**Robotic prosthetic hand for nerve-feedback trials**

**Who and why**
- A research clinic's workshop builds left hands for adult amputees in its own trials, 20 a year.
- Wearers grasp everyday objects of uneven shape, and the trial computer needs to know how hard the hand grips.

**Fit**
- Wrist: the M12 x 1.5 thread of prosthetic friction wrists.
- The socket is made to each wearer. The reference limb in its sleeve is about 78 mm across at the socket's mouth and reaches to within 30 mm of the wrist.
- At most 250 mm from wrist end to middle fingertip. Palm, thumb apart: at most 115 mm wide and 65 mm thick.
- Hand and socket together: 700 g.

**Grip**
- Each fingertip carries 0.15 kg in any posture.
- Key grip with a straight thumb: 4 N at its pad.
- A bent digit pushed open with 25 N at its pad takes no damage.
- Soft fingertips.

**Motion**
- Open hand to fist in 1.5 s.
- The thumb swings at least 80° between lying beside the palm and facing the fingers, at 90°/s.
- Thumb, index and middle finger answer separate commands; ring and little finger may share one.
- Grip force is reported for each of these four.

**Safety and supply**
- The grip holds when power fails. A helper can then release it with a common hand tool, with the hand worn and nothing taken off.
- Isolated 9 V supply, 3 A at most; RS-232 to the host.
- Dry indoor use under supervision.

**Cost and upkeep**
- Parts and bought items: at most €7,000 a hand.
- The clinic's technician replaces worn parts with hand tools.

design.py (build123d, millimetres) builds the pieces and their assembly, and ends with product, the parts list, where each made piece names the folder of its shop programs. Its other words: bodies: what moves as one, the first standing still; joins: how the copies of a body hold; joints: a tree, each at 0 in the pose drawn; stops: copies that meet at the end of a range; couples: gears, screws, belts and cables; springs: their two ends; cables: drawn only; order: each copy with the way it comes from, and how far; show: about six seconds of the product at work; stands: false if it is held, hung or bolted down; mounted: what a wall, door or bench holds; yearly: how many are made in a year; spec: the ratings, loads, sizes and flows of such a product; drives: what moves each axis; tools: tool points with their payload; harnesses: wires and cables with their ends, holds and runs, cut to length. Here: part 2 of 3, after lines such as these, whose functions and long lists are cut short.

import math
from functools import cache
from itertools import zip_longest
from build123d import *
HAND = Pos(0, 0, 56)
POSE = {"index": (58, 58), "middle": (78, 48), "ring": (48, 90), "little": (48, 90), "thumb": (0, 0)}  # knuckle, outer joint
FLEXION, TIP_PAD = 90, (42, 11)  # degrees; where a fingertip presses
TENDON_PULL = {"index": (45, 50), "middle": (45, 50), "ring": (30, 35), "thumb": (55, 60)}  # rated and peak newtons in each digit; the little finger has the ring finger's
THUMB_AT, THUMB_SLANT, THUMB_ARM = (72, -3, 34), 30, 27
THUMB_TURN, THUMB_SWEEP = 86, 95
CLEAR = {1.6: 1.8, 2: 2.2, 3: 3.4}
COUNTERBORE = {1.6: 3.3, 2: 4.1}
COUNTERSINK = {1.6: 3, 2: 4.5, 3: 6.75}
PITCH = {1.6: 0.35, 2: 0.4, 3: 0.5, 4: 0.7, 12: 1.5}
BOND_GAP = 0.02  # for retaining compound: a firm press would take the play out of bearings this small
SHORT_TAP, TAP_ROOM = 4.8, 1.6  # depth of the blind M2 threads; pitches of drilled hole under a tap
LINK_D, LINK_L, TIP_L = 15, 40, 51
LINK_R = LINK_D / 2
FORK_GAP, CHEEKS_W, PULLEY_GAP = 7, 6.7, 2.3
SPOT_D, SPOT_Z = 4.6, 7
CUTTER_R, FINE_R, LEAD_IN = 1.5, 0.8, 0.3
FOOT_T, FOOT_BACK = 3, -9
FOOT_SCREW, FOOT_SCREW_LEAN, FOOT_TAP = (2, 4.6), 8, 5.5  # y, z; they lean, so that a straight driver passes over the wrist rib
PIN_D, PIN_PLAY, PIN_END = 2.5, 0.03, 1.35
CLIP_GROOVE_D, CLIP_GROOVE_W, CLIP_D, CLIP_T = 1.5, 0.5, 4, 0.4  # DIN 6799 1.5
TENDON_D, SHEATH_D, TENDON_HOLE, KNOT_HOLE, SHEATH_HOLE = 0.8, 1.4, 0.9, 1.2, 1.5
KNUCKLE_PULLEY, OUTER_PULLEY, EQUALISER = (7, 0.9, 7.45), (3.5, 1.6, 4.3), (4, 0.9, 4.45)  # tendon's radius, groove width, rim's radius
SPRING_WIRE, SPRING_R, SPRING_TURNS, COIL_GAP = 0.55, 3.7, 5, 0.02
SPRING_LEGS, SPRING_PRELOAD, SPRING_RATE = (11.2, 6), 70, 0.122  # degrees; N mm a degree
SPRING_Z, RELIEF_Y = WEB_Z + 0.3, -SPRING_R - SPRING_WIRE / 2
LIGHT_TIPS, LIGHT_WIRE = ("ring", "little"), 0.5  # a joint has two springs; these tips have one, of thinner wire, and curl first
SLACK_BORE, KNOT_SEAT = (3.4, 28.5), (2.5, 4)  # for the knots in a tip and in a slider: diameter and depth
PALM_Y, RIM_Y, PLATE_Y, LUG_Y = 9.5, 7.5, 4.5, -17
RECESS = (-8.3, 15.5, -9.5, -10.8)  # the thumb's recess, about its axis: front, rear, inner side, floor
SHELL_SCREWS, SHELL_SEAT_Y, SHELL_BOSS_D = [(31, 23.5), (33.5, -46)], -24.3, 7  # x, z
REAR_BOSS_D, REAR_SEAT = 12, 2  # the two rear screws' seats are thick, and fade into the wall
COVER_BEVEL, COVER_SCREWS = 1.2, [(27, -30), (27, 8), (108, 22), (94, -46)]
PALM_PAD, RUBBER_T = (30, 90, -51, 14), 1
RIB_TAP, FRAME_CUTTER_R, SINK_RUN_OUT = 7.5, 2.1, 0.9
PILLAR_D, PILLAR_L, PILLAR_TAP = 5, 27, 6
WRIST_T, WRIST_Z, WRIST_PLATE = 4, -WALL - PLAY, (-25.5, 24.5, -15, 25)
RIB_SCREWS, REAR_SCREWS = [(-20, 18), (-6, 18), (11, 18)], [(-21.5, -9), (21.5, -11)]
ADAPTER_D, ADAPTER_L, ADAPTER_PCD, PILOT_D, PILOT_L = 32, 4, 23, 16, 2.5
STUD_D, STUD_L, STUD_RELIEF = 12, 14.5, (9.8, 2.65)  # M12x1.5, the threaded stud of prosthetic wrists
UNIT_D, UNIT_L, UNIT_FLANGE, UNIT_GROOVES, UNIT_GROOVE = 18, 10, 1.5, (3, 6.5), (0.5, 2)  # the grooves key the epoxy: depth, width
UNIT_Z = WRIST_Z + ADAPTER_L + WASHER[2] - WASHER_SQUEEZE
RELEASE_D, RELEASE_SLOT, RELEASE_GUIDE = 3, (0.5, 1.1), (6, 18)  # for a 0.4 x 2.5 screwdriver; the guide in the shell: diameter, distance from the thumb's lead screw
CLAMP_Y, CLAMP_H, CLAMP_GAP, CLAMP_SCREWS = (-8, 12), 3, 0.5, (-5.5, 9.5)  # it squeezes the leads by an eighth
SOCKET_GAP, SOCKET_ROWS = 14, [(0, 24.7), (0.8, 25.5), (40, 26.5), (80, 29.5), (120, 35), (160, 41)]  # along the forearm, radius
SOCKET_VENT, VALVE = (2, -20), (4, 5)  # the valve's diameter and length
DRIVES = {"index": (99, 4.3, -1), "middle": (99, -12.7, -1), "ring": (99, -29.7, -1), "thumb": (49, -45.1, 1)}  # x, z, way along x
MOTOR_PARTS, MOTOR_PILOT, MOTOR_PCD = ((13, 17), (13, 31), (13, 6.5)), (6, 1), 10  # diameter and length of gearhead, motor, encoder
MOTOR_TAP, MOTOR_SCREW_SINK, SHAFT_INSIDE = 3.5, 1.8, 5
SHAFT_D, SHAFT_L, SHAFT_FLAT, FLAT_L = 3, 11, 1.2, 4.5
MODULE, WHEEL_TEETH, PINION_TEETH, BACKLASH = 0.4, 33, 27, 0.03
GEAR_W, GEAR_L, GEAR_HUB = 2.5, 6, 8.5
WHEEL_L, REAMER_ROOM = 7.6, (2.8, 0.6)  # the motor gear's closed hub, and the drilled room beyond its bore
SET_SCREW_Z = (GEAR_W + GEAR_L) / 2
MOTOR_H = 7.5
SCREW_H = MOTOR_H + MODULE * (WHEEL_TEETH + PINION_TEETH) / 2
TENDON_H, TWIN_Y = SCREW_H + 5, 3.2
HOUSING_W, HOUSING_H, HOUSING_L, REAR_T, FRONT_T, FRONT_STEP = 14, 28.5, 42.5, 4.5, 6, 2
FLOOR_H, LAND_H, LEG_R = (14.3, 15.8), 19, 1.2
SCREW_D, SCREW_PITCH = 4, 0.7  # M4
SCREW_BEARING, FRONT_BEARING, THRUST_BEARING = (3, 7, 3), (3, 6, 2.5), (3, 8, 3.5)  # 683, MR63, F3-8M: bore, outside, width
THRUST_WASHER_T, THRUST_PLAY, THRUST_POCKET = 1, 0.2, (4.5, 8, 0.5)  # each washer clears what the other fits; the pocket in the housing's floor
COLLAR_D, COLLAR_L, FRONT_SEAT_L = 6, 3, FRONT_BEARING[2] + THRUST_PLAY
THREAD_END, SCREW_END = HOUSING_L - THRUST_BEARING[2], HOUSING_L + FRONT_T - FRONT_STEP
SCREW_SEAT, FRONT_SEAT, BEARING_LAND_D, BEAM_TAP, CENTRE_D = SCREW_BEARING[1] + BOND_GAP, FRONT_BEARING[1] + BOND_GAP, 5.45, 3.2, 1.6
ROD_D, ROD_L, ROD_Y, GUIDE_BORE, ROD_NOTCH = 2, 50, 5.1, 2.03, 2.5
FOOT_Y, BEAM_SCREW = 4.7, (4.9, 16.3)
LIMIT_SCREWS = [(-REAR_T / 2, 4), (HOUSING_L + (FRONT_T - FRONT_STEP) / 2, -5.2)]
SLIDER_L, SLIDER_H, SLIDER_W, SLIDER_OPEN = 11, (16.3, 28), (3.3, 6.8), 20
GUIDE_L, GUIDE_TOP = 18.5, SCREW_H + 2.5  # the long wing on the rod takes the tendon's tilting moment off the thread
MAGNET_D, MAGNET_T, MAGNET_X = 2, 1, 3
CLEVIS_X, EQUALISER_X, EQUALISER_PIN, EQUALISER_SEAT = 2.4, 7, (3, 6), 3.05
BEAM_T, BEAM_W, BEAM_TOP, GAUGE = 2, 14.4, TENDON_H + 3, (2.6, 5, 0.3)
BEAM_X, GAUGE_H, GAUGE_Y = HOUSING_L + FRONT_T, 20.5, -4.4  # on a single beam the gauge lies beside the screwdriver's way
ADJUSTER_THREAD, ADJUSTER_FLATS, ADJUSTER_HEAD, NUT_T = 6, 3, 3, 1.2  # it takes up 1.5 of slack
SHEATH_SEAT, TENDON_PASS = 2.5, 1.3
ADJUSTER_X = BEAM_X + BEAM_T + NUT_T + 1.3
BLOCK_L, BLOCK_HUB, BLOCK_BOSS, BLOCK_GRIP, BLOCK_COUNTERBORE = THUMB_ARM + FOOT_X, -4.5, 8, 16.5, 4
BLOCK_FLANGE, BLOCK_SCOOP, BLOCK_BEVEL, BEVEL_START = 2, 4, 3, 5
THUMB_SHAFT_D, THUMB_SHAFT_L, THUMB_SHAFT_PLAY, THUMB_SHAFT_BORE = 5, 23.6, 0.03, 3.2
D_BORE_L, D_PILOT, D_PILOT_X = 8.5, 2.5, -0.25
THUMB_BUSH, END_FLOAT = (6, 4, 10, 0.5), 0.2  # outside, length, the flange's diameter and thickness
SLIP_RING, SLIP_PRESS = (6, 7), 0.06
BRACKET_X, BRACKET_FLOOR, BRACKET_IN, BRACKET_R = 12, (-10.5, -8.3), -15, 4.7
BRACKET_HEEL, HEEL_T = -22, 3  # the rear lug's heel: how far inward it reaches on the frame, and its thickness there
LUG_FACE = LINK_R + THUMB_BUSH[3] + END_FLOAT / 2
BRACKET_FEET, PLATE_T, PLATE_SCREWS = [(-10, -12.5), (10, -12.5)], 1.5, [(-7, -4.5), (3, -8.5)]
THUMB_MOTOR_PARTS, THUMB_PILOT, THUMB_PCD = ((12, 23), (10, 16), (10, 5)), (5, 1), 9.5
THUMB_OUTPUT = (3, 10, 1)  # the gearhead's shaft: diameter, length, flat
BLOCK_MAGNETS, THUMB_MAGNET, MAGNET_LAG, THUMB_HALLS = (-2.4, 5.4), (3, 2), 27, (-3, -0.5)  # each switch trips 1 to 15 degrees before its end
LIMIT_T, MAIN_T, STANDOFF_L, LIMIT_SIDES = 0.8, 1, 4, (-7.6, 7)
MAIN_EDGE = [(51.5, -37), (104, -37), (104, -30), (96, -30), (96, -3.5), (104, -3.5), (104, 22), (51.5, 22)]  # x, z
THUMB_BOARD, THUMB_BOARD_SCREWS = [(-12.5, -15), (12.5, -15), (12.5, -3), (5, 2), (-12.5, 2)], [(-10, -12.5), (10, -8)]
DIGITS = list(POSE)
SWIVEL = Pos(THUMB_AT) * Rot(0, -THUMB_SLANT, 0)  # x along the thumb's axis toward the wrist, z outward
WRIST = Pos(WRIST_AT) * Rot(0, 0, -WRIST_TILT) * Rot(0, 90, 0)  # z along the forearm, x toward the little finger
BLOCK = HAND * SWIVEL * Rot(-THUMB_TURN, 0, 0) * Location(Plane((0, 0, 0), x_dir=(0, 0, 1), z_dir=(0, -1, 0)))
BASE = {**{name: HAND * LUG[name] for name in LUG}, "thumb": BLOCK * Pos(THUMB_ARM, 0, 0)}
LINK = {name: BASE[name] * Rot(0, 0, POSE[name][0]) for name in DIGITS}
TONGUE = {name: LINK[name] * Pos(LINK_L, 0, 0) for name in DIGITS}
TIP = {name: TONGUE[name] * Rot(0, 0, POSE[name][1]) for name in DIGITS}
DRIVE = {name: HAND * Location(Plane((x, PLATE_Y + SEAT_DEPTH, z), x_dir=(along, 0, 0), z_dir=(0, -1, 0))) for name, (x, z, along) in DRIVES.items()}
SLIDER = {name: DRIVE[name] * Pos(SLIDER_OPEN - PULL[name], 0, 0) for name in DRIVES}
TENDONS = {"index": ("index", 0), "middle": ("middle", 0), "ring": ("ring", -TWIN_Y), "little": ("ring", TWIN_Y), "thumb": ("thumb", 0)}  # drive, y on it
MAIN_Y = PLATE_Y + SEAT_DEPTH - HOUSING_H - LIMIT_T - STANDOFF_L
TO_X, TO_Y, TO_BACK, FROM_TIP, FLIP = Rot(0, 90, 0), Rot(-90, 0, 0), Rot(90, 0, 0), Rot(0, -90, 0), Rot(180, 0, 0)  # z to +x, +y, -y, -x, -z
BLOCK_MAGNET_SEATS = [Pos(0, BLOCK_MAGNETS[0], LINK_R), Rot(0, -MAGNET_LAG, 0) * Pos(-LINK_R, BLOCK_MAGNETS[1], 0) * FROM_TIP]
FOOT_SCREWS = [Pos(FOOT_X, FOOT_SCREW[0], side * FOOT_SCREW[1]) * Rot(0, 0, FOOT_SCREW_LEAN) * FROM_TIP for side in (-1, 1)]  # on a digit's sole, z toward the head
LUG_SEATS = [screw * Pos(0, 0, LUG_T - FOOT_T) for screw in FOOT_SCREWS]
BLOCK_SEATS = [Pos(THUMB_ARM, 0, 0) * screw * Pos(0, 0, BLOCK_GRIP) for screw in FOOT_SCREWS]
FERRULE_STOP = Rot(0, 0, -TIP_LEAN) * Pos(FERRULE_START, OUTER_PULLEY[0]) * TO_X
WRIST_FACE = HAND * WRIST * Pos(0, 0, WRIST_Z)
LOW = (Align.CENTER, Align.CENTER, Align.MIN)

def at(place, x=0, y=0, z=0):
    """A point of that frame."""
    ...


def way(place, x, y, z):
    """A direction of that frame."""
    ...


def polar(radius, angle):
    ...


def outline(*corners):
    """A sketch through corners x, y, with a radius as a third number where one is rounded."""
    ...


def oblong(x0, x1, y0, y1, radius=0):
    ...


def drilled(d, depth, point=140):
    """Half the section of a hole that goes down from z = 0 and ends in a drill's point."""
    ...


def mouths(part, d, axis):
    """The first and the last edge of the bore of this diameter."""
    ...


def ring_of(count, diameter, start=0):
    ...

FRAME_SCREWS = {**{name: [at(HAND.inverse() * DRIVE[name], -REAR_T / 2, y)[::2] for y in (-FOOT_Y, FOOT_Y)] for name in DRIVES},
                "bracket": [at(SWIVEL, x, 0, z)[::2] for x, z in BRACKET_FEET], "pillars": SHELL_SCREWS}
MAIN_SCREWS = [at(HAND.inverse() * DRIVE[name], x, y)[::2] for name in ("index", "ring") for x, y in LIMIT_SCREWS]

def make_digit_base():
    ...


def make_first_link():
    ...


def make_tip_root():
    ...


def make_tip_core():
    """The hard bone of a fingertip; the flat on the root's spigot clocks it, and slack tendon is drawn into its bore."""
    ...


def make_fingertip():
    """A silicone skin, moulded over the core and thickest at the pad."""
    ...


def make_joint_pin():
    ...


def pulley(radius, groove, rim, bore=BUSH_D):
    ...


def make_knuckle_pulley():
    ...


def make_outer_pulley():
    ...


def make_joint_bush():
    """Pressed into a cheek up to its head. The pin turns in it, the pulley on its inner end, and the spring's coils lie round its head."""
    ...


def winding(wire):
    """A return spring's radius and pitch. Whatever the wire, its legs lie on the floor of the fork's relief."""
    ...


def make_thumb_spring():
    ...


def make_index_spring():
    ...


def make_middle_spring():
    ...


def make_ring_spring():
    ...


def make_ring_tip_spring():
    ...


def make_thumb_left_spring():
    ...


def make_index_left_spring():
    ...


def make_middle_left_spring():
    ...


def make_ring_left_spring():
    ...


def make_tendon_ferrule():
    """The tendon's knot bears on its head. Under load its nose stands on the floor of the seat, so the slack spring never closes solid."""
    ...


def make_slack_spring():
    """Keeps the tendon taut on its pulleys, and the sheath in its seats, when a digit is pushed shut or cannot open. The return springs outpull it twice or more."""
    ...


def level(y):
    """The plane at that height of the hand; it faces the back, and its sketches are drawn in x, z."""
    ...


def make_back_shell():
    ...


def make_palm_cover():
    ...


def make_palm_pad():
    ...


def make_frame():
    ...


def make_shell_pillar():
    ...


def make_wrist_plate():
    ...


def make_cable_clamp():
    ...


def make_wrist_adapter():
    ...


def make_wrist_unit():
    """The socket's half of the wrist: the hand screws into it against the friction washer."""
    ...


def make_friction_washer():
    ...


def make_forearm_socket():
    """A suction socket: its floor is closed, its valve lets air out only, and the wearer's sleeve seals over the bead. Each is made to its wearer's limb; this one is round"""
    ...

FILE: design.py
# Flexion drives

def make_drive_housing():
    step = BEAM_X - FRONT_STEP
    side = outline((-REAR_T, FLOOR_H[0]), (BEAM_X, FLOOR_H[0]), (BEAM_X, LAND_H), (step, LAND_H), (step, HOUSING_H),
                   (HOUSING_L, HOUSING_H), (HOUSING_L, FLOOR_H[1]), (0, FLOOR_H[1]), (0, HOUSING_H), (-REAR_T, HOUSING_H))
    pocket_l, pocket_w, pocket_depth = THRUST_POCKET
    with BuildPart() as housing:
        extrude(Plane.XZ * side, amount=HOUSING_W / 2, both=True)
        extrude(oblong(-REAR_T, 0, -HOUSING_W / 2, HOUSING_W / 2, LEG_R), amount=FLOOR_H[0])
        extrude(Plane.XY.offset(FLOOR_H[1]) * oblong(HOUSING_L - pocket_l, HOUSING_L, -pocket_w / 2, pocket_w / 2, FRAME_CUTTER_R), amount=-pocket_depth, mode=Mode.SUBTRACT)
        with Locations(*[Pos(-REAR_T, 0, MOTOR_H + side * MOTOR_PCD / 2) * FROM_TIP for side in (-1, 1)]):
            CounterBoreHole(CLEAR[1.6] / 2, COUNTERBORE[1.6] / 2, MOTOR_SCREW_SINK, REAR_T)
        with Locations(Pos(-REAR_T, 0, SCREW_H) * FROM_TIP):
            Hole(SCREW_SEAT / 2, REAR_T)
            CounterBoreHole(BEARING_LAND_D / 2, FRONT_SEAT / 2, REAR_T + HOUSING_L + FRONT_SEAT_L)
        chamfer(mouths(housing, SCREW_SEAT, Axis.X)[0], LEAD_IN)
        with Locations(Pos(0, 0, MOTOR_H) * TO_X):
            Hole(MOTOR_PILOT[0] / 2)
        with Locations(Pos(-REAR_T, ROD_Y, SCREW_H) * FROM_TIP):
            Hole((ROD_D + BOND_GAP) / 2)
        with Locations(Pos(BEAM_X, ROD_Y, SCREW_H) * TO_X):
            Hole(ROD_NOTCH / 2, FRONT_STEP)
        with Locations(*[Pos(step, y, TENDON_H) * TO_X for y in (-TWIN_Y, 0, TWIN_Y)]):
            Hole(TENDON_PASS / 2, FRONT_T)
        with Locations(*[Pos(BEAM_X, side * BEAM_SCREW[0], BEAM_SCREW[1]) * TO_X for side in (-1, 1)]):
            Hole(0.8, BEAM_TAP)
        with Locations(*[(-REAR_T / 2, y, 0) for y in (-FOOT_Y, FOOT_Y)], *[(x, y, HOUSING_H) for x, y in LIMIT_SCREWS]):
            Hole(1, SHORT_TAP)
    return housing.part


def gear(teeth):
    """A spur gear with its hub toward +z and a set screw from +x."""
    pitch = MODULE * teeth / 2
    base, root, tip = pitch * math.cos(math.radians(20)), pitch - 1.25 * MODULE, pitch + MODULE

    def half_tooth(r):
        involute = [math.tan(a) - a for a in (math.radians(20), math.acos(min(1, base / r)))]
        return math.degrees((math.pi * MODULE / 2 - BACKLASH) / (2 * pitch) + involute[0] - involute[1])

    with BuildPart() as wheel:
        with BuildSketch():
            with BuildLine():
                for middle in (360 * k / teeth for k in range(teeth)):
                    up, down = ([polar(r, middle + side * half_tooth(r)) for r in (root, pitch, tip)] for side in (-1, 1))
                    ThreePointArc(*up)
                    Line(up[2], down[2])
                    ThreePointArc(*down)
                    Line(down[0], polar(root, middle + 360 / teeth - half_tooth(root)))
            make_face()
        extrude(amount=GEAR_W, dir=(0, 0, 1))
        Cylinder(GEAR_HUB / 2, GEAR_L, align=LOW)
        Hole(SHAFT_D / 2)
        with Locations(Pos(0, 0, SET_SCREW_Z) * TO_X):
            Cylinder(1, GEAR_HUB, align=LOW, mode=Mode.SUBTRACT)
    return wheel.part


def make_motor_gear():
    """Its hub is closed, and slotted for the screwdriver that opens the hand without power."""
    with BuildPart() as wheel:
        add(gear(WHEEL_TEETH))
        with Locations((0, 0, GEAR_L)):
            Cylinder(GEAR_HUB / 2, WHEEL_L - GEAR_L, align=LOW)
            Cylinder(REAMER_ROOM[0] / 2, REAMER_ROOM[1], align=LOW, mode=Mode.SUBTRACT)
        with Locations((0, 0, WHEEL_L)):
            Box(RELEASE_SLOT[0], 2 * GEAR_HUB, 2 * RELEASE_SLOT[1], mode=Mode.SUBTRACT)
    return wheel.part


def make_screw_pinion():
    return gear(PINION_TEETH)


def lead_screw_profile():
    """Radius and z, from the pinion's end to the front journal."""
    journal, thread, end = SHAFT_D / 2 - 0.005, SCREW_D / 2, SCREW_END
    return [(journal - 0.3, -SHAFT_L), (journal, 0.3 - SHAFT_L), (journal, 0), (thread - 0.2, 0), (thread, 0.2),
            (thread, THREAD_END - 0.2), (thread - 0.2, THREAD_END), (journal, THREAD_END), (journal, end - 0.3), (journal - 0.3, end)]


def make_lead_screw():
    profile = lead_screw_profile()
    end = profile[-1][1]
    with BuildPart() as screw:
        revolve(Plane.XZ * outline((0, profile[0][1]), *profile, (CENTRE_D / 2, end), (0, end - CENTRE_D * math.sin(math.radians(60)))), Axis.Z)
        extrude(Plane.XY.offset(-SHAFT_L) * oblong(SHAFT_FLAT, SHAFT_D, -SHAFT_D, SHAFT_D), amount=FLAT_L, mode=Mode.SUBTRACT)
        with Locations((0, 0, end)):
            Box(RELEASE_SLOT[0], SCREW_D, 2 * RELEASE_SLOT[1], mode=Mode.SUBTRACT)
    return screw.part


def make_thrust_collar():
    """The lead screw's shoulder for the thrust bearing: run up the thread until the end play is gone, and bonded there."""
    return tube(SCREW_D, COLLAR_D, COLLAR_L)


def slider_body(section):
    """A nut of this section, with its wing along the guide rod and the magnet's seat."""
    with BuildPart() as slider:
        extrude(Plane.YZ * section, amount=SLIDER_L)
        extrude(Plane.YZ * oblong(*SLIDER_W, SLIDER_H[0], GUIDE_TOP, 1), amount=GUIDE_L)
        with Locations(Pos(0, 0, SCREW_H) * TO_X):
            Hole(SCREW_D / 2)
        with Locations(Pos(0, ROD_Y, SCREW_H) * TO_X):
            Hole(GUIDE_BORE / 2)
        with Locations((MAGNET_X, 0, SLIDER_H[1])):
            Hole(MAGNET_D / 2 + 0.05, MAGNET_T)
    return slider.part


def make_slider():
    (narrow, wide), (bottom, top) = SLIDER_W, SLIDER_H
    with BuildPart() as slider:
        add(slider_body(outline((-narrow, bottom, 1), (wide, bottom, 1), (wide, GUIDE_TOP, 1), (narrow, GUIDE_TOP), (narrow, top, 1), (-narrow, top, 1))))
        with Locations(Pos(0, 0, TENDON_H) * FROM_TIP):
            CounterBoreHole(KNOT_HOLE / 2, KNOT_SEAT[0] / 2, KNOT_SEAT[1])
    return slider.part


def make_twin_slider():
    """One tendon runs from the ring finger round the pulley in this clevis to the little finger, so that either closes on when the other is blocked."""
    with BuildPart() as slider:
        add(slider_body(oblong(-SLIDER_W[1], SLIDER_W[1], *SLIDER_H, 1)))
        with Locations((CLEVIS_X, 0, TENDON_H)):
            Box(SLIDER_L, HOUSING_W, PULLEY_GAP, align=(Align.MIN, Align.CENTER, Align.CENTER), mode=Mode.SUBTRACT)
        with Locations((EQUALISER_X, 0, SLIDER_H[1])):
            Hole(EQUALISER_SEAT / 2, EQUALISER_PIN[1])
    return slider.part


def make_equaliser_pulley():
    return pulley(*EQUALISER, EQUALISER_PIN[0] + PIN_PLAY)


def sensor_beam(tendons):
    """The sheaths bend its leaf as hard as their tendons pull together; it stays elastic up to a tendon's breaking load."""
    with BuildPart() as beam:
        extrude(outline((-BEAM_W / 2, FLOOR_H[0], 0.5), (BEAM_W / 2, FLOOR_H[0], 0.5), (BEAM_W / 2, BEAM_TOP, 3), (-BEAM_W / 2, BEAM_TOP, 3)), amount=BEAM_T)
        with Locations(*[(side * BEAM_SCREW[0], BEAM_SCREW[1]) for side in (-1, 1)]):
            Hole(CLEAR[1.6] / 2)
        with Locations(*[(y, TENDON_H) for y in tendons]):
            Hole(1)
    return beam.part


def make_sensor_beam():
    with BuildPart() as beam:
        add(sensor_beam([0]))
        with Locations((0, SCREW_H)):
            Hole(RELEASE_D / 2)
    return beam.part


def make_twin_sensor_beam():
    return sensor_beam([-TWIN_Y, TWIN_Y])


def make_sheath_adjuster():
    with BuildPart() as adjuster:
        revolve(Plane.XZ * outline((0, -ADJUSTER_THREAD), (0.75, -ADJUSTER_THREAD), (1, 0.25 - ADJUSTER_THREAD), (1, 0), (0, 0)), Axis.Z)
        with BuildSketch():
            RegularPolygon(ADJUSTER_FLATS / 2, 6, major_radius=False)
        extrude(amount=ADJUSTER_HEAD)
        with Locations((0, 0, ADJUSTER_HEAD)):
            CounterBoreHole(TENDON_HOLE / 2, SHEATH_HOLE / 2, SHEATH_SEAT)
    return adjuster.part


# Thumb rotation

def make_thumb_block():
    """x along the thumb from the rotation axis, y along that axis."""
    with BuildPart() as block:
        with BuildSketch(Plane.XZ):
            SlotCenterPoint((BLOCK_L, 0), (0, 0), LINK_D)
        extrude(amount=LINK_D, both=True)
        side = outline((-LINK_D, BLOCK_HUB), (BLOCK_L - BLOCK_FLANGE, BLOCK_HUB, BLOCK_SCOOP), (BLOCK_L - BLOCK_FLANGE, FOOT_BACK), (BLOCK_L, FOOT_BACK), (BLOCK_L, LINK_R), (-LINK_D, LINK_R))
        extrude(side, amount=LINK_D, both=True, mode=Mode.INTERSECT)
        with Locations(TO_BACK):
            Cylinder(BLOCK_BOSS / 2, LINK_R, align=LOW)
        for side in (1, -1):
            with BuildSketch(level(LINK_R)):
                SlotCenterPoint((BLOCK_L, side * (LINK_R + 1)), (BEVEL_START, side * (LINK_R + 1)), 2 * (BLOCK_BEVEL + 1))
            extrude(amount=BLOCK_BEVEL + 0.5, taper=45, mode=Mode.SUBTRACT)
        with Locations(Pos(0, LINK_R) * TO_Y):
            CounterBoreHole(THUMB_SHAFT_D / 2, SLIP_RING[0] / 2, SLIP_RING[1] + LEAD_IN)
        chamfer([mouths(block, THUMB_SHAFT_D, Axis.Y)[0], mouths(block, SLIP_RING[0], Axis.Y)[1]], LEAD_IN)
        with Locations(*[seat * Pos(0, 0, LINK_R) for seat in BLOCK_SEATS]):
            CounterBoreHole(CLEAR[2] / 2, BLOCK_COUNTERBORE / 2, LINK_R)
        for seat in BLOCK_MAGNET_SEATS:
            revolve(seat * Pos(0, 0, 1) * drilled(THUMB_MAGNET[0] + 0.1, THUMB_MAGNET[1] + 1, 118), seat.z_axis, mode=Mode.SUBTRACT)
    return block.part


def make_thumb_shaft():
    """The gearhead's flatted shaft is bonded into its D bore."""
    d, _, flat = THUMB_OUTPUT
    with BuildPart() as shaft:
        Cylinder((THUMB_SHAFT_D - THUMB_SHAFT_PLAY) / 2, THUMB_SHAFT_L)
        chamfer(shaft.edges().filter_by(GeomType.CIRCLE), LEAD_IN)
        with BuildSketch(Plane.XY.offset(THUMB_SHAFT_L / 2)):
            Circle(d / 2 + BOND_GAP)
            add(oblong(flat + BOND_GAP, d, -d, d), mode=Mode.SUBTRACT)
        extrude(amount=-D_BORE_L, mode=Mode.SUBTRACT)
        with Locations((0, 0, -THUMB_SHAFT_L / 2)):
            Hole(THUMB_SHAFT_BORE / 2, THUMB_SHAFT_L - D_BORE_L)
    return shaft.part


def make_thumb_bracket():
    """Its floor stops a thumb that is pushed backward, and its heel then keeps it from prying its two screws out."""
    foot = PLATE_Y - THUMB_AT[1]
    end = outline((BRACKET_FLOOR[0], BRACKET_IN), (foot, BRACKET_IN), (foot, RECESS[2]), (BRACKET_R, RECESS[2] + 3, 5.5), (BRACKET_R, BRACKET_R, BRACKET_R), (-BRACKET_R, BRACKET_R), (BRACKET_FLOOR[0], 3))
    with BuildPart() as bracket:
        extrude(Plane.YZ * end, amount=BRACKET_X, both=True)
        with BuildSketch(Plane.YZ.offset(LUG_FACE)):
            add(outline((BRACKET_FLOOR[0], BRACKET_IN), (foot - HEEL_T, BRACKET_HEEL), (foot, BRACKET_HEEL), (foot, BRACKET_IN)))
        extrude(amount=BRACKET_X - LUG_FACE)
        extrude(oblong(-LUG_FACE, LUG_FACE, BRACKET_FLOOR[1], LINK_D), amount=LINK_D + 1, both=True, mode=Mode.SUBTRACT)
        with Locations(TO_X):
            Hole(THUMB_BUSH[0] / 2)
        chamfer(mouths(bracket, THUMB_BUSH[0], Axis.X), LEAD_IN)
        with Locations(*[Pos(-BRACKET_X, y, z) * TO_X for y, z in PLATE_SCREWS]):
            Hole(1, BRACKET_X - LUG_FACE)
        with Locations(*[Pos(x, foot, z) * TO_Y for x, z in BRACKET_FEET], *[Pos(x, BRACKET_FLOOR[0], z) * TO_Y for x, z in THUMB_BOARD_SCREWS]):
            Hole(1, SHORT_TAP)
    return bracket.part


def make_thumb_motor_plate():
    """Drawn in y, z of the bracket; its +z face lies on the bracket."""
    with BuildPart() as plate:
        extrude(outline((-9.5, -11, 2), (7, -11, 2), (7, BRACKET_R, 3), (-6.3, BRACKET_R, 3), (-9.5, -2, 3)), amount=-PLATE_T)
        Hole(THUMB_PILOT[0] / 2)
        with Locations(*ring_of(2, THUMB_PCD)):
            CounterSinkHole(CLEAR[1.6] / 2, COUNTERSINK[1.6] / 2, counter_sink_angle=90)
        with Locations(*PLATE_SCREWS):
            Hole(CLEAR[2] / 2)
    return plate.part


# Boards

def board(edge, screws, thickness):
    with BuildPart() as laminate:
        extrude(edge, amount=thickness)
        with Locations(*map(tuple, screws)):
            Hole(CLEAR[2] / 2)
    return laminate.part


def make_main_board():
    return board(outline(*[(x, z, 1) for x, z in MAIN_EDGE]), MAIN_SCREWS, MAIN_T)


def make_drive_board():
    return board(oblong(-REAR_T - 0.2, BEAM_X - 1, *LIMIT_SIDES, 2), LIMIT_SCREWS, LIMIT_T)


def make_thumb_board():
    return board(outline(*[(x, z, 2) for x, z in THUMB_BOARD]), THUMB_BOARD_SCREWS, LIMIT_T)


# Bought parts

def tube(bore, outside, length):
    with BuildPart() as ring:
        Cylinder(outside / 2, length, align=LOW)
        if bore:
            Hole(bore / 2)
    return ring.part


def bearing_rings(bore, outside, width):
    race = bore + (outside - bore) / 3
    with BuildPart() as outer:
        add(tube(race + 0.1, outside, width))
        with Locations((0, 0, 0), (0, 0, width)):
            Hole(outside / 2 - 0.45, 0.15)
    return tube(bore, race, width), outer.part


def thrust_washers(bore, outside, width):
    """The washer that turns, with the caged balls, and the one that stands."""
    with BuildPart() as turning:
        add(tube(bore, outside - THRUST_PLAY, THRUST_WASHER_T))
        add(tube(bore + 2 * THRUST_PLAY, outside - 3 * THRUST_PLAY, width - THRUST_WASHER_T))
    with BuildPart() as standing:
        add(Pos(0, 0, width - THRUST_WASHER_T) * tube(bore + THRUST_PLAY, outside, THRUST_WASHER_T))
    return turning.part, standing.part


def flanged_bush(bore, outside, length, flange_d, flange_t):
    """Its flange lies under z = 0."""
    with BuildPart() as bush:
        revolve(Plane.XZ * outline((0, -flange_t), (flange_d / 2, -flange_t), (flange_d / 2, 0), (outside / 2, 0), (outside / 2, length - flange_t - LEAD_IN),
                                   (outside / 2 - 0.15, length - flange_t), (0, length - flange_t)), Axis.Z)
        Hole(bore / 2)
    return bush.part


def gearmotor(parts, pilot, pcd, shaft_d):
    """Gearhead, motor and encoder behind the mounting face at z = 0."""
    with BuildPart() as case:
        top = 0
        for d, length in parts:
            revolve(Plane.XZ * outline((0, top), (d / 2, top, 0.3), (d / 2, top - length, 0.3), (0, top - length)), Axis.Z)
            top -= length
        Cylinder(pilot[0] / 2 - 0.01, pilot[1], align=LOW)
        Hole(shaft_d / 2 + 0.02, SHAFT_INSIDE)
        with Locations(*ring_of(2, pcd)):
            Hole(0.8, MOTOR_TAP)
    return case.part


def gearmotor_shaft(d, length, flat):
    with BuildPart() as shaft:
        with Locations((0, 0, -SHAFT_INSIDE)):
            Cylinder(d / 2 - 0.005, length + SHAFT_INSIDE, align=LOW)
        chamfer(shaft.edges().sort_by(Axis.Z)[-1], 0.2)
        extrude(Plane.XY.offset(length) * oblong(flat, d, -d, d), amount=1.5 - length, mode=Mode.SUBTRACT)
    return shaft.part


def screw(d, length, head, key):
    """A screw with this head section (radius, z) and a hexagon socket."""
    top = head[-1][1]
    with BuildPart() as bolt:
        revolve(Plane.XZ * outline((0, -length), (0.38 * d, -length), (d / 2, 0.12 * d - length), *head, (0, top)), Axis.Z)
        with BuildSketch(Plane.XY.offset(top)):
            RegularPolygon(key / 2, 6, major_radius=False)
        extrude(amount=-0.45 * d, mode=Mode.SUBTRACT)
    return bolt.part


def cap_screw(d, length):  # ISO 4762
    r, key = {1.6: (1.5, 1.5), 2: (1.9, 1.5), 3: (2.75, 2.5)}[d]
    return screw(d, length, [(d / 2, 0), (r, 0), (r, 0.9 * d), (r - 0.08 * d, d)], key)


def countersunk_screw(d, length):  # ISO 10642
    r, key = {1.6: (1.5, 0.9), 2: (2.24, 1.3), 3: (3.36, 2)}[d]
    return screw(d, length, [(d / 2, d / 2 - r), (r, 0)], key)


def set_screw(d, length):  # ISO 4026
    return screw(d, length, [(d / 2, 0)], 0.9)


def hexagon(length, tapped, stud=0):
    """An M2 nut or standoff, 4 across flats."""
    with BuildPart() as nut:
        with BuildSketch():
            RegularPolygon(2, 6, major_radius=False)
        extrude(amount=length)
        with Locations((0, 0, length)):
            Hole(1, tapped)
        if stud:
            with Locations((0, 0, -stud)):
                Cylinder(1, stud, align=LOW)
    return nut.part


def e_clip():  # DIN 6799
    with BuildPart() as clip:
        add(tube(CLIP_GROOVE_D, CLIP_D, CLIP_T))
        extrude(outline((-0.64, 0), (0.64, 0), (0.64, -0.6), (1.1, -2), (-1.1, -2), (-0.64, -0.6)), amount=CLIP_T, mode=Mode.SUBTRACT)
    return clip.part


def strain_gauge():
    with BuildPart() as gauge:
        Box(GAUGE[1], GAUGE[0], GAUGE[2], align=LOW)
    return gauge.part


# Where each copy stands: piece -> (sub-assembly, body, place)
COPIES = {}


def put(piece, group, body, *places):
    COPIES.setdefault(piece, []).extend((group, body, place) for place in places)


def named(piece, group=None):
    return [f"{piece}-{k}" for k, copy in enumerate(COPIES[piece], 1) if group in (None, copy[0])]


def one(piece, group=None):
    return named(piece, group)[0]


def place_of(piece, group):
    return next(place for owner, _, place in COPIES[piece] if owner == group)


def copies(piece, shape):
    return [place * shape for _, _, place in COPIES[piece]]


SPRINGS = {**{POSE[name][0]: (f"{name.title()} spring", f"{name.title()} left spring") for name in DRIVES}, POSE["ring"][1]: ("Ring tip spring",)}
HINGES = {}  # joint -> the cheeks' body, frame and copy; the fork's body, frame and copy; the angle; the springs
for name in DIGITS:
    holder, link, tip = "thumb block" if name == "thumb" else "palm", f"{name} link", f"{name} tip"
    knuckle, curl = POSE[name]
    put("Digit base", name, holder, BASE[name])
    put("First link", name, link, LINK[name])
    for piece in ("Tip root", "Tip core", "Fingertip"):
        put(piece, name, tip, TIP[name])
    for piece in ("Slack spring", "Tendon ferrule"):
        put(piece, name, tip, TIP[name] * FERRULE_STOP)
    put("Knuckle pulley", f"{name} knuckle", link, LINK[name])
    put("Outer pulley", f"{name} outer", tip, TIP[name])
    HINGES[f"{name} knuckle"] = (holder, BASE[name], one("Digit base", name), link, LINK[name], one("First link", name), knuckle, SPRINGS[knuckle])
    HINGES[f"{name} outer"] = (link, TONGUE[name], one("First link", name), tip, TIP[name], one("Tip root", name), curl, SPRINGS[curl])
    if name == "thumb":
        put("Thumb base screw", name, holder, *[BLOCK * seat for seat in BLOCK_SEATS])
    else:
        put("Finger screw", name, holder, *[BASE[name] * seat for seat in LUG_SEATS])
for joint, (inner, cheeks, _, outer, fork, _, angle, hands) in HINGES.items():
    put("Joint bush", joint, inner, cheeks, cheeks * FLIP)
    for piece, side, turn in zip(hands, (cheeks, cheeks * FLIP), (-90, 90)):
        put(piece, joint, inner, side * Pos(0, 0, SPRING_Z) * Rot(0, 0, turn))
    put("Joint pin", joint, outer, fork)
    put("Pin clip", joint, outer, *[fork * Pos(0, 0, z) for z in (SPOT_Z + 0.03, -SPOT_Z - 0.03 - CLIP_T)])

for name, drive in DRIVE.items():
    group, motor, screw_body, slider = (f"{name} {part}" for part in ("drive", "motor", "screw", "slider"))
    face, beam = drive * Pos(0, 0, MOTOR_H) * FROM_TIP, drive * Location(Plane.YZ.offset(BEAM_X))
    wheel, pinion = face * Rot(0, 0, WHEEL_TEETH // 4 * 360 / WHEEL_TEETH), drive * Pos(0, 0, SCREW_H) * FROM_TIP
    tendons = [y for owner, y in TENDONS.values() if owner == name]
    put("Drive housing", group, "palm", drive)
    put("Flexion gearmotor", group, "palm", face)
    put("Flexion gearmotor shaft", group, motor, wheel)
    put("Motor screw", group, "palm", *[face * Pos(x, y, REAR_T - MOTOR_SCREW_SINK) for x, y in ring_of(2, MOTOR_PCD)])
    for piece, body, shaft in (("Motor gear", motor, wheel), ("Screw pinion", screw_body, pinion)):
        put(piece, group, body, shaft * Pos(0, 0, SHAFT_L - GEAR_L))
        put("Gear set screw", group, body, shaft * Pos(SHAFT_FLAT + 3, 0, SHAFT_L - GEAR_L + SET_SCREW_Z) * TO_X)
    put("Lead screw", group, screw_body, pinion * FLIP)
    for piece, body, x in (("Screw bearing outer ring", "palm", -SCREW_BEARING[2]), ("Screw bearing inner ring", screw_body, -SCREW_BEARING[2]),
                           ("Thrust collar", screw_body, THREAD_END - COLLAR_L),
                           ("Thrust bearing housing washer", "palm", THREAD_END), ("Thrust bearing shaft washer", screw_body, THREAD_END),
                           ("Front bearing outer ring", "palm", HOUSING_L + THRUST_PLAY), ("Front bearing inner ring", screw_body, HOUSING_L + THRUST_PLAY)):
        put(piece, group, body, drive * Pos(x, 0, SCREW_H) * TO_X)
    put("Guide rod", group, "palm", drive * Pos(0.5 - REAR_T, ROD_Y, SCREW_H) * TO_X)
    put("Magnet", group, slider, SLIDER[name] * Pos(MAGNET_X, 0, SLIDER_H[1] - MAGNET_T))
    if len(tendons) == 1:
        put("Slider", group, slider, SLIDER[name])
        put("Sensor beam", group, "palm", beam)
    else:
        put("Twin slider", group, slider, SLIDER[name])
        put("Equaliser pulley", group, slider, SLIDER[name] * Pos(EQUALISER_X, 0, TENDON_H))
        put("Equaliser pin", group, slider, SLIDER[name] * Pos(EQUALISER_X, 0, SLIDER_H[1] - EQUALISER_PIN[1]))
        put("Twin sensor beam", group, "palm", beam)
    put("Beam screw", group, "palm", *[beam * Pos(side * BEAM_SCREW[0], BEAM_SCREW[1], BEAM_T) for side in (-1, 1)])
    put("Strain gauge", group, "palm", beam * Pos(GAUGE_Y * (len(tendons) == 1), GAUGE_H, BEAM_T))
    put("Sheath adjuster", group, "palm", *[beam * Pos(y, TENDON_H, ADJUSTER_X - BEAM_X) for y in tendons])
    put("Adjuster nut", group, "palm", *[beam * Pos(y, TENDON_H, BEAM_T) for y in tendons])
    put("Drive board", group, "palm", drive * Pos(0, 0, HOUSING_H))
    put("Standoff" if name in ("index", "ring") else "Board screw", group, "palm", *[drive * Pos(x, y, HOUSING_H + LIMIT_T) for x, y in LIMIT_SCREWS])

BRACKET, SOCKET = HAND * SWIVEL, HAND * WRIST * Pos(0, 0, SOCKET_GAP)

MOTOR_PLATE, THUMB_PCB, MAIN_PCB = BRACKET * Location(Plane.YZ.offset(-BRACKET_X)), BRACKET * Pos(0, BRACKET_FLOOR[0]) * TO_BACK, HAND * Pos(0, MAIN_Y) * TO_BACK
THUMB_SHAFT = BLOCK * TO_Y * Rot(0, 0, 180)
for piece, body, *places in (
        ("Thumb bracket", "palm", BRACKET), ("Thumb motor plate", "palm", MOTOR_PLATE), ("Thumb gearmotor", "palm", MOTOR_PLATE * Pos(0, 0, -PLATE_T)),
        ("Thumb motor screw", "palm", *[MOTOR_PLATE * Pos(x, y) for x, y in ring_of(2, THUMB_PCD)]),
        ("Plate screw", "palm", *[MOTOR_PLATE * Pos(x, y, -PLATE_T) * FLIP for x, y in PLATE_SCREWS]),
        ("Thumb board", "palm", THUMB_PCB), ("Board screw", "palm", *[THUMB_PCB * Pos(x, y, LIMIT_T) for x, y in THUMB_BOARD_SCREWS]),
        ("Thumb bush", "palm", *[side * Pos(0, 0, LUG_FACE) for side in (THUMB_SHAFT, THUMB_SHAFT * FLIP)]),
        ("Thumb block", "thumb block", BLOCK), ("Thumb shaft", "thumb block", THUMB_SHAFT),
        ("Thumb gearmotor shaft", "thumb block", THUMB_SHAFT * Pos(0, 0, BRACKET_X + PLATE_T) * FLIP),
        ("Tolerance ring", "thumb block", THUMB_SHAFT * Pos(0, 0, LINK_R - LEAD_IN - SLIP_RING[1])),
        ("Thumb magnet", "thumb block", *[BLOCK * seat * Pos(0, 0, -THUMB_MAGNET[1]) for seat in BLOCK_MAGNET_SEATS])):
    put(piece, "swivel", body, *places)
for group, screws in FRAME_SCREWS.items():
    put("Frame screw", group, "palm", *[HAND * Pos(x, RIM_Y, z) * TO_Y for x, z in screws])
for piece, *places in (
        ("Frame", HAND), ("Back shell", HAND), ("Palm cover", HAND), ("Main board", MAIN_PCB), ("Wrist plate", WRIST_FACE), ("Wrist adapter", WRIST_FACE),
        ("Main board screw", *[MAIN_PCB * Pos(x, z, MAIN_T) for x, z in MAIN_SCREWS]),
        ("Shell pillar", *[HAND * Pos(x, PLATE_Y, z) * TO_BACK for x, z in SHELL_SCREWS]),
        ("Shell screw", *[HAND * Pos(x, SHELL_SEAT_Y, z) * TO_BACK for x, z in SHELL_SCREWS]),
        ("Rear shell screw", *[HAND * WRIST * Pos(x, y, REAR_SEAT) for x, y in REAR_SCREWS]),
        ("Cover screw", *[HAND * Pos(x, PALM_Y, z) * TO_Y for x, z in COVER_SCREWS]),
        ("Wrist screw", *[WRIST_FACE * Pos(x, y) for x, y in RIB_SCREWS]),
        ("Adapter screw", *[WRIST_FACE * Pos(x, y, ADAPTER_L) for x, y in ring_of(4, ADAPTER_PCD, 45)]),
        ("Cable clamp", WRIST_FACE * Pos(WRIST_PLATE[1], 0)),
        ("Clamp screw", *[WRIST_FACE * Pos(WRIST_PLATE[1] + CLAMP_H, y, -WRIST_T / 2) * TO_X for y in CLAMP_SCREWS]),
        ("Palm pad", HAND * Pos(0, PALM_Y + RUBBER_T) * TO_BACK), ("Friction washer", WRIST_FACE * Pos(0, 0, ADAPTER_L)),
        ("Forearm socket", SOCKET), ("Wrist unit", HAND * WRIST * Pos(0, 0, UNIT_Z)), ("Socket valve", SOCKET * Pos(*SOCKET_VENT, -0.5))):
    put(piece, "palm", "palm", *places)

if __name__ == "__main__":
    screw_inner, screw_outer = bearing_rings(*SCREW_BEARING)
    front_inner, front_outer = bearing_rings(*FRONT_BEARING)
    shaft_washer, housing_washer = thrust_washers(*THRUST_BEARING)
    assembly = Compound(children=[
        *copies("Frame", make_frame()),  # Frame
        *copies("Digit base", make_digit_base()),  # Digit base
        *copies("First link", make_first_link()),  # First link
        *copies("Tip root", make_tip_root()),  # Tip root
        *copies("Tip core", make_tip_core()),  # Tip core
        *copies("Fingertip", make_fingertip()),  # Fingertip
        *copies("Joint pin", make_joint_pin()),  # Joint pin
        *copies("Knuckle pulley", make_knuckle_pulley()),  # Knuckle pulley
        *copies("Outer pulley", make_outer_pulley()),  # Outer pulley
        *copies("Joint bush", make_joint_bush()),  # Joint bush
        *copies("Thumb spring", make_thumb_spring()),  # Thumb spring
        *copies("Index spring", make_index_spring()),  # Index spring
        *copies("Middle spring", make_middle_spring()),  # Middle spring
        *copies("Ring spring", make_ring_spring()),  # Ring spring
        *copies("Ring tip spring", make_ring_tip_spring()),  # Ring tip spring
        *copies("Thumb left spring", make_thumb_left_spring()),  # Thumb left spring
        *copies("Index left spring", make_index_left_spring()),  # Index left spring
        *copies("Middle left spring", make_middle_left_spring()),  # Middle left spring
        *copies("Ring left spring", make_ring_left_spring()),  # Ring left spring
        *copies("Tendon ferrule", make_tendon_ferrule()),  # Tendon ferrule
        *copies("Slack spring", make_slack_spring()),  # Slack spring
        *copies("Back shell", make_back_shell()),  # Back shell
        *copies("Palm cover", make_palm_cover()),  # Palm cover
        *copies("Palm pad", make_palm_pad()),  # Palm pad
        *copies("Shell pillar", make_shell_pillar()),  # Shell pillar
        *copies("Wrist plate", make_wrist_plate()),  # Wrist plate
        *copies("Cable clamp", make_cable_clamp()),  # Cable clamp
        *copies("Wrist adapter", make_wrist_adapter()),  # Wrist adapter
        *copies("Friction washer", make_friction_washer()),  # Friction washer
        *copies("Wrist unit", make_wrist_unit()),  # Wrist unit
        *copies("Forearm socket", make_forearm_socket()),  # Forearm socket
        *copies("Drive housing", make_drive_housing()),  # Drive housing
        *copies("Motor gear", make_motor_gear()),  # Motor gear
        *copies("Screw pinion", make_screw_pinion()),  # Screw pinion
        *copies("Lead screw", make_lead_screw()),  # Lead screw
        *copies("Thrust collar", make_thrust_collar()),  # Thrust collar
        *copies("Slider", make_slider()),  # Slider
        *copies("Twin slider", make_twin_slider()),  # Twin slider
        *copies("Equaliser pulley", make_equaliser_pulley()),  # Equaliser pulley
        *copies("Sensor beam", make_sensor_beam()),  # Sensor beam
        *copies("Twin sensor beam", make_twin_sensor_beam()),  # Twin sensor beam
        *copies("Sheath adjuster", make_sheath_adjuster()),  # Sheath adjuster
        *copies("Thumb block", make_thumb_block()),  # Thumb block
        *copies("Thumb shaft", make_thumb_shaft()),  # Thumb shaft
        *copies("Thumb bracket", make_thumb_bracket()),  # Thumb bracket
        *copies("Thumb motor plate", make_thumb_motor_plate()),  # Thumb motor plate
        *copies("Main board", make_main_board()),  # Main board
        *copies("Drive board", make_drive_board()),  # Drive board
        *copies("Thumb board", make_thumb_board()),  # Thumb board
        *copies("Flexion gearmotor", gearmotor(MOTOR_PARTS, MOTOR_PILOT, MOTOR_PCD, SHAFT_D)),  # Flexion gearmotor
        *copies("Flexion gearmotor shaft", gearmotor_shaft(SHAFT_D, SHAFT_L, SHAFT_FLAT)),  # Flexion gearmotor shaft
        *copies("Thumb gearmotor", gearmotor(THUMB_MOTOR_PARTS, THUMB_PILOT, THUMB_PCD, THUMB_OUTPUT[0])),  # Thumb gearmotor
        *copies("Thumb gearmotor shaft", gearmotor_shaft(*THUMB_OUTPUT)),  # Thumb gearmotor shaft
        *copies("Screw bearing inner ring", screw_inner),  # Screw bearing inner ring
        *copies("Screw bearing outer ring", screw_outer),  # Screw bearing outer ring
        *copies("Front bearing inner ring", front_inner),  # Front bearing inner ring
        *copies("Front bearing outer ring", front_outer),  # Front bearing outer ring
        *copies("Thrust bearing shaft washer", shaft_washer),  # Thrust bearing shaft washer
        *copies("Thrust bearing housing washer", housing_washer),  # Thrust bearing housing washer
        *copies("Thumb bush", flanged_bush(THUMB_SHAFT_D, *THUMB_BUSH)),  # Thumb bush
        *copies("Tolerance ring", tube(THUMB_SHAFT_D - THUMB_SHAFT_PLAY - SLIP_PRESS, SLIP_RING[0] + SLIP_PRESS, SLIP_RING[1])),  # Tolerance ring
        *copies("Pin clip", e_clip()),  # Pin clip
        *copies("Equaliser pin", tube(0, *EQUALISER_PIN)),  # Equaliser pin
        *copies("Guide rod", tube(0, ROD_D, ROD_L)),  # Guide rod
        *copies("Magnet", tube(0, MAGNET_D, MAGNET_T)),  # Magnet
        *copies("Thumb magnet", tube(0, *THUMB_MAGNET)),  # Thumb magnet
        *copies("Socket valve", tube(1.5, *VALVE)),  # Socket valve
        *copies("Adjuster nut", hexagon(NUT_T, NUT_T)),  # Adjuster nut
        *copies("Standoff", hexagon(STANDOFF_L, STANDOFF_L - 1, STANDOFF_L)),  # Standoff
        *copies("Strain gauge", strain_gauge()),  # Strain gauge
        *copies("Thumb motor screw", countersunk_screw(1.6, 4)),  # Thumb motor screw
        *copies("Finger screw", countersunk_screw(2, 8)),  # Finger screw
        *copies("Frame screw", countersunk_screw(2, 6)),  # Frame screw
        *copies("Cover screw", countersunk_screw(2, 5)),  # Cover screw
        *copies("Wrist screw", countersunk_screw(3, 10)),  # Wrist screw
        *copies("Thumb base screw", cap_screw(2, 20)),  # Thumb base screw
        *copies("Motor screw", cap_screw(1.6, 5)),  # Motor screw
        *copies("Beam screw", cap_screw(1.6, 4)),  # Beam screw
        *copies("Board screw", cap_screw(2, 4)),  # Board screw
        *copies("Main board screw", cap_screw(2, 3)),  # Main board screw
        *copies("Plate screw", cap_screw(2, 5)),  # Plate screw
        *copies("Shell screw", cap_screw(2, 5)),  # Shell screw
        *copies("Rear shell screw", cap_screw(2, 8)),  # Rear shell screw
        *copies("Clamp screw", cap_screw(2, 6)),  # Clamp screw
        *copies("Adapter screw", countersunk_screw(3, 8)),  # Adapter screw
        *copies("Gear set screw", set_screw(2, 3)),  # Gear set screw
    ])


# What the product is made of

def thread(d, start, end, male=False):
    return {"male": male, "d": d, "pitch": PITCH[d], "from": list(start), "to": list(end)}


def tapped(d, depth, *frames):
    """Threads that go down from the origin of each of these frames."""
    return [thread(d, at(frame), at(frame, 0, 0, -depth)) for frame in frames]


ALLOY, STAINLESS, BRASS, BRONZE = ("aluminium 7075-T6", "aluminium"), ("stainless steel 303", "stainless steel"), ("brass C360", "brass"), ("phosphor bronze", "bronze")
RESIN, WIRE, RUBBER, LAMINATE = ("resin", "#b4b294 plastic"), ("stainless spring steel 301", "stainless steel"), ("rubber EPDM", "#b4b294 rubber"), ("FR4", "green plastic")
ACETAL, COILS = ("acetal (POM)", "black plastic"), sum(SPRINGS.values(), ())
MADE = {
    "Frame": (*ALLOY, tapped(2, RIM_Y - PLATE_Y, *[Pos(x, RIM_Y, z) * TO_Y for x, z in COVER_SCREWS]) + tapped(3, RIB_TAP, *[WRIST * Pos(x, y, WRIST_Z - WRIST_T) for x, y in RIB_SCREWS])),
    "Back shell": RESIN, "Palm cover": RESIN, "Palm pad": RUBBER, "Friction washer": RUBBER, "Forearm socket": ("PA12", "#c98a62 paint"), "Cable clamp": ALLOY,
    "Shell pillar": (*ALLOY, tapped(2, PILLAR_TAP, FLIP, Pos(0, 0, PILLAR_L))),
    "Wrist plate": (*ALLOY, tapped(3, WRIST_T, *map(Pos, ring_of(4, ADAPTER_PCD, 45))) + tapped(2, WRIST_T, *map(Pos, REAR_SCREWS))
                    + tapped(2, SHORT_TAP, *[Pos(WRIST_PLATE[1], y, -WRIST_T / 2) * TO_X for y in CLAMP_SCREWS])),
    "Wrist adapter": (*ALLOY, [thread(STUD_D, (0, 0, ADAPTER_L + STUD_RELIEF[1]), (0, 0, ADAPTER_L + STUD_L), male=True)]),
    "Wrist unit": (*STAINLESS, tapped(STUD_D, UNIT_L, FLIP)),
    "Digit base": (*ALLOY, tapped(2, FOOT_TAP, *FOOT_SCREWS)),
    "First link": ALLOY, "Tip root": ALLOY, "Tip core": ("PA12", "#cac8b4 plastic"), "Fingertip": ("silicone", "#cac8b4 rubber"),
    "Joint pin": ("stainless steel 420", "stainless steel"), "Joint bush": BRONZE, "Tendon ferrule": STAINLESS, "Slack spring": ("stainless steel 304", "stainless steel"),
    "Knuckle pulley": ACETAL, "Outer pulley": STAINLESS, "Equaliser pulley": BRONZE, **{piece: WIRE for piece in COILS},
    "Drive housing": (*ALLOY, tapped(2, SHORT_TAP, *[Pos(-REAR_T / 2, y, 0) * FLIP for y in (-FOOT_Y, FOOT_Y)], *[Pos(x, y, HOUSING_H) for x, y in LIMIT_SCREWS])
                      + tapped(1.6, BEAM_TAP, *[Pos(BEAM_X, side * BEAM_SCREW[0], BEAM_SCREW[1]) * TO_X for side in (-1, 1)])),
    "Motor gear": (*BRASS, [thread(2, (GEAR_HUB / 2, 0, SET_SCREW_Z), (SHAFT_D / 2, 0, SET_SCREW_Z))]),
    "Screw pinion": (*STAINLESS, [thread(2, (GEAR_HUB / 2, 0, SET_SCREW_Z), (SHAFT_D / 2, 0, SET_SCREW_Z))]),
    "Lead screw": (*STAINLESS, [thread(SCREW_D, (0, 0, 0), (0, 0, THREAD_END), male=True)]),
    "Thrust collar": (*BRASS, tapped(SCREW_D, COLLAR_L, FLIP)),
    **{piece: (*BRONZE, [thread(SCREW_D, (0, 0, SCREW_H), (SLIDER_L, 0, SCREW_H))]) for piece in ("Slider", "Twin slider")},
    "Sensor beam": (*ALLOY, tapped(2, BEAM_T, Pos(0, TENDON_H, BEAM_T))),
    "Twin sensor beam": (*ALLOY, tapped(2, BEAM_T, *[Pos(y, TENDON_H, BEAM_T) for y in (-TWIN_Y, TWIN_Y)])),
    "Sheath adjuster": (*STAINLESS, [thread(2, (0, 0, -ADJUSTER_THREAD), (0, 0, -1.2), male=True)]),
    "Thumb bracket": (*ALLOY, tapped(2, BRACKET_X - LUG_FACE, *[Pos(-BRACKET_X, y, z) * FROM_TIP for y, z in PLATE_SCREWS])
                      + tapped(2, SHORT_TAP, *[Pos(x, PLATE_Y - THUMB_AT[1], z) * TO_Y for x, z in BRACKET_FEET], *[Pos(x, BRACKET_FLOOR[0], z) * TO_BACK for x, z in THUMB_BOARD_SCREWS])),
    "Thumb block": ALLOY, "Thumb shaft": STAINLESS, "Thumb motor plate": ALLOY,
    "Main board": LAMINATE, "Drive board": LAMINATE, "Thumb board": LAMINATE,
}
STANDARD = {
    "Finger screw": "ISO10642 M2x8", "Frame screw": "ISO10642 M2x6", "Cover screw": "ISO10642 M2x5", "Wrist screw": "ISO10642 M3x10", "Thumb base screw": "ISO4762 M2x20",
    "Motor screw": "ISO4762 M1.6x5", "Beam screw": "ISO4762 M1.6x4", "Board screw": "ISO4762 M2x4", "Main board screw": "ISO4762 M2x3", "Plate screw": "ISO4762 M2x5",
    "Shell screw": "ISO4762 M2x5", "Rear shell screw": "ISO4762 M2x8", "Clamp screw": "ISO4762 M2x6", "Adapter screw": "ISO10642 M3x8", "Gear set screw": "ISO4026 M2x3",
    "Equaliser pin": "ISO2338 3x6", "Pin clip": "DIN6799 1.5", "Guide rod": "ISO2338 2x50", "Magnet": "MAGNET 2x1", "Thumb magnet": "MAGNET 3x2",
}
FLEXION_MOTOR = "brushed DC gear motor 13 x 31, 9 V 5 W 15000 rpm, planetary gearbox 16:1, 0.05 N m, magnetic encoder, six leads"
THUMB_MOTOR = "brushed DC gear motor 10 x 16, 9 V 1 W 16000 rpm, 12 mm planetary gearbox 1024:1, 0.3 N m, 0.45 N m briefly, magnetic encoder, six leads"
UNITS = {
    "Flexion gearmotor": {"bought": FLEXION_MOTOR, "finish": "blackened steel", "grams": 31, "threads": tapped(1.6, MOTOR_TAP, *map(Pos, ring_of(2, MOTOR_PCD)))},
    "Flexion gearmotor shaft": {"bought": FLEXION_MOTOR, "finish": "steel", "grams": 1},
    "Thumb gearmotor": {"bought": THUMB_MOTOR, "finish": "steel", "grams": 26, "threads": tapped(1.6, MOTOR_TAP, *map(Pos, ring_of(2, THUMB_PCD)))},
    "Thumb gearmotor shaft": {"bought": THUMB_MOTOR, "finish": "steel", "grams": 0.8},
    **{f"Screw bearing {ring} ring": {"bought": "miniature ball bearing 683 ZZ, 3 x 7 x 3", "material": "stainless steel 420", "finish": "steel"} for ring in ("inner", "outer")},
    **{f"Front bearing {ring} ring": {"bought": "miniature ball bearing MR63 ZZ, 3 x 6 x 2.5", "material": "stainless steel 420", "finish": "steel"} for ring in ("inner", "outer")},
    **{f"Thrust bearing {side} washer": {"bought": "miniature grooved thrust ball bearing F3-8M, 3 x 8 x 3.5, static rating 590 N", "material": "bearing steel 100Cr6", "finish": "steel"}
       for side in ("shaft", "housing")},
    "Thumb bush": {"bought": "flanged plain bush 5 x 6 x 4, flange 10, plastic", "material": "acetal (POM)", "finish": "grey plastic"},
    "Tolerance ring": {"bought": "stainless tolerance ring 5 x 6 x 7, slips at 0.37 N m", "material": "stainless spring steel 301", "finish": "stainless steel", "grams": 0.18},
    "Socket valve": {"bought": "cartridge check valve 4 x 5, for air", "material": "PC", "finish": "#c98a62 plastic"},
    "Thumb motor screw": {"bought": "countersunk socket screw M1.6 x 4", "material": "stainless steel 304", "finish": "steel", "threads": [thread(1.6, (0, 0, -0.7), (0, 0, -4), male=True)]},
    "Adjuster nut": {"bought": "thin hexagon nut M2, DIN 439", "material": "stainless steel 304", "finish": "steel", "threads": tapped(2, NUT_T, FLIP)},
    "Standoff": {"bought": "male-female hexagon standoff M2 x 4 + 4, 4 across flats, brass", "material": "brass C360", "finish": "brass",
                 "threads": tapped(2, STANDOFF_L - 1, Pos(0, 0, STANDOFF_L)) + [thread(2, (0, 0, 0), (0, 0, -STANDOFF_L), male=True)]},
    "Strain gauge": {"bought": "foil strain gauge, half bridge of two crossed 1000 ohm grids matched to 0.4%, 5 x 2.6, sealed, with three leads", "finish": "#b8762a plastic", "grams": 0.02},
}
pieces = {
    **{piece: {"folder": piece.lower().replace(" ", "_"), **dict(zip(("material", "finish", "threads"), row))} for piece, row in MADE.items()},
    **{piece: {"bought": size, "finish": "stainless steel"} for piece, size in STANDARD.items()}, **UNITS,
}
for piece in COILS:
    pieces[piece]["flexible"] = True
bodies = {"palm": []}
for piece, rows in COPIES.items():
    for copy, (_, body, _) in zip(named(piece), rows):
        bodies.setdefault(body, []).append(copy)


# How it moves and goes together

def hinge(name, on, moves, frame, axis=(0, 0, 1), **more):
    return {"name": name, "type": "hinge", "on": on, "moves": moves, "at": at(frame), "axis": way(frame, *axis), **more}


def step(names, frame, direction, travel=20):
    return {"put": [names] if isinstance(names, str) else list(names), "from": way(frame, *direction), "travel": travel}


PX, NX, PY, NY, PZ, NZ = (1, 0, 0), (-1, 0, 0), (0, 1, 0), (0, -1, 0), (0, 0, 1), (0, 0, -1)
joints = [hinge("thumb rotation", "palm", "thumb block", BRACKET, NX, range=[-THUMB_TURN, THUMB_SWEEP - THUMB_TURN])]
# The tolerance ring is tried on the bench to slip at 0.34 to 0.40 N m: over the motor's limit, and under the 0.45 N m that the gearhead bears briefly. The end switches then find the zero again.
drives = [{"joint": "thumb rotation", "by": [one("Thumb gearmotor"), one("Thumb gearmotor shaft")], "rated": 0.3, "peak": 0.32, "speed": 90}]
# One tendon bends both joints of a digit, and the springs or the thing held share its travel between them. A slider's travel is the sum of its couples:
# what the two pulleys take up, or, for the twin slider with its equaliser, half of what those of ring and little finger take up.
couples = [{"follows": f"{owner} slider", "drive": f"{name} {joint}", "ratio": math.radians(wheel[0]) / (2 if y else 1), "cable": True}
           for joint, wheel in (("outer", OUTER_PULLEY), ("knuckle", KNUCKLE_PULLEY)) for name, (owner, y) in TENDONS.items()]
# Lead screws, rods, gears and joint pins are greased. A slider pulls 80 N at its gearmotor's rating and moves 13 mm a second; a finger's sheath passes 80% of the pull, the thumb's 70%.
for name in DRIVES:
    rated, peak = (pull * KNUCKLE_PULLEY[0] / 1000 for pull in TENDON_PULL[name])
    drives.append({"joint": f"{name} knuckle", "by": [one(piece, f"{name} drive") for piece in ("Flexion gearmotor", "Flexion gearmotor shaft")], "rated": rated, "peak": peak, "speed": FLEXION})
# Without power the grip is undone while the hand is worn, with nothing taken off: a screwdriver passes the socket and winds each finger open through one of three holes
# on the palm side of the wrist plate, and the thumb through a hole in the shell beside the leads. Five turns open a knuckle by about 30 degrees.
# Glue is retaining compound in metal seats, epoxy at magnets, gauges and the socket, contact cement at the pad, and silicone in the tip cores, which pull off to change a tendon.
# Screws in metal take thread locker. The wrist unit is bonded with the hand screwed into it and the thumb up, which clocks its thread.
# Each tendon ends in a stopper knot with a melted tail; the one in the tip is tied at a mark while the digit is curled by hand, and all are set with 200 N. A slider's knot is glued in its seat.
joins, stops, springs, order = [], [], [], []
for name in DIGITS:
    steps = [{"put": [one("Digit base", name)]}]
    joins += [[one("Fingertip", name), one("Tip core", name), "overmould"], [one("Tip core", name), one("Tip root", name), "glue"]]
    for joint, wheel in ((f"{name} knuckle", "Knuckle pulley"), (f"{name} outer", "Outer pulley")):
        inner, cheeks, cheek_copy, outer, fork, fork_copy, angle, hands = HINGES[joint]
        radius, pitch = winding(SPRING_WIRE if len(hands) == 2 else LIGHT_WIRE)
        coils, rise = [one(piece, joint) for piece in hands], (SPRING_TURNS + angle / 360) * pitch
        joints.append(hinge(joint, inner, outer, fork, range=[-angle, FLEXION - angle]))
        stops += [{"joint": joint, "at": end - angle, "between": [fork_copy, cheek_copy]} for end in (0, FLEXION)]
        joins += [[bush, cheek_copy, "press"] for bush in named("Joint bush", joint)]
        springs += [{"copy": coil, "from": [inner, at(cheeks, -SPRING_LEGS[0], -radius, side * SPRING_Z)],
                     "to": [outer, at(fork, SPRING_LEGS[1], -radius, side * (SPRING_Z + rise))]} for coil, side in zip(coils, (1, -1))]
        # The bushes hold pulley and springs in place; the fork hooks the short legs, and winds them up as it comes on from the back.
        steps += [step(one(wheel, joint), cheeks, PX), *[step(part, fork, side) for parts in (named("Joint bush", joint), coils) for part, side in zip(parts, (PZ, NZ))]]
        steps += [step(fork_copy, fork, NY), step(one("Joint pin", joint), fork, NZ), step(named("Pin clip", joint), fork, PY, 8)]
    order += [{"group": name, "steps": steps}, {"group": f"{name} fingertip", "steps": [{"put": named("Tip core", name)}, step(one("Fingertip", name), TIP[name], PX, 45)]}]
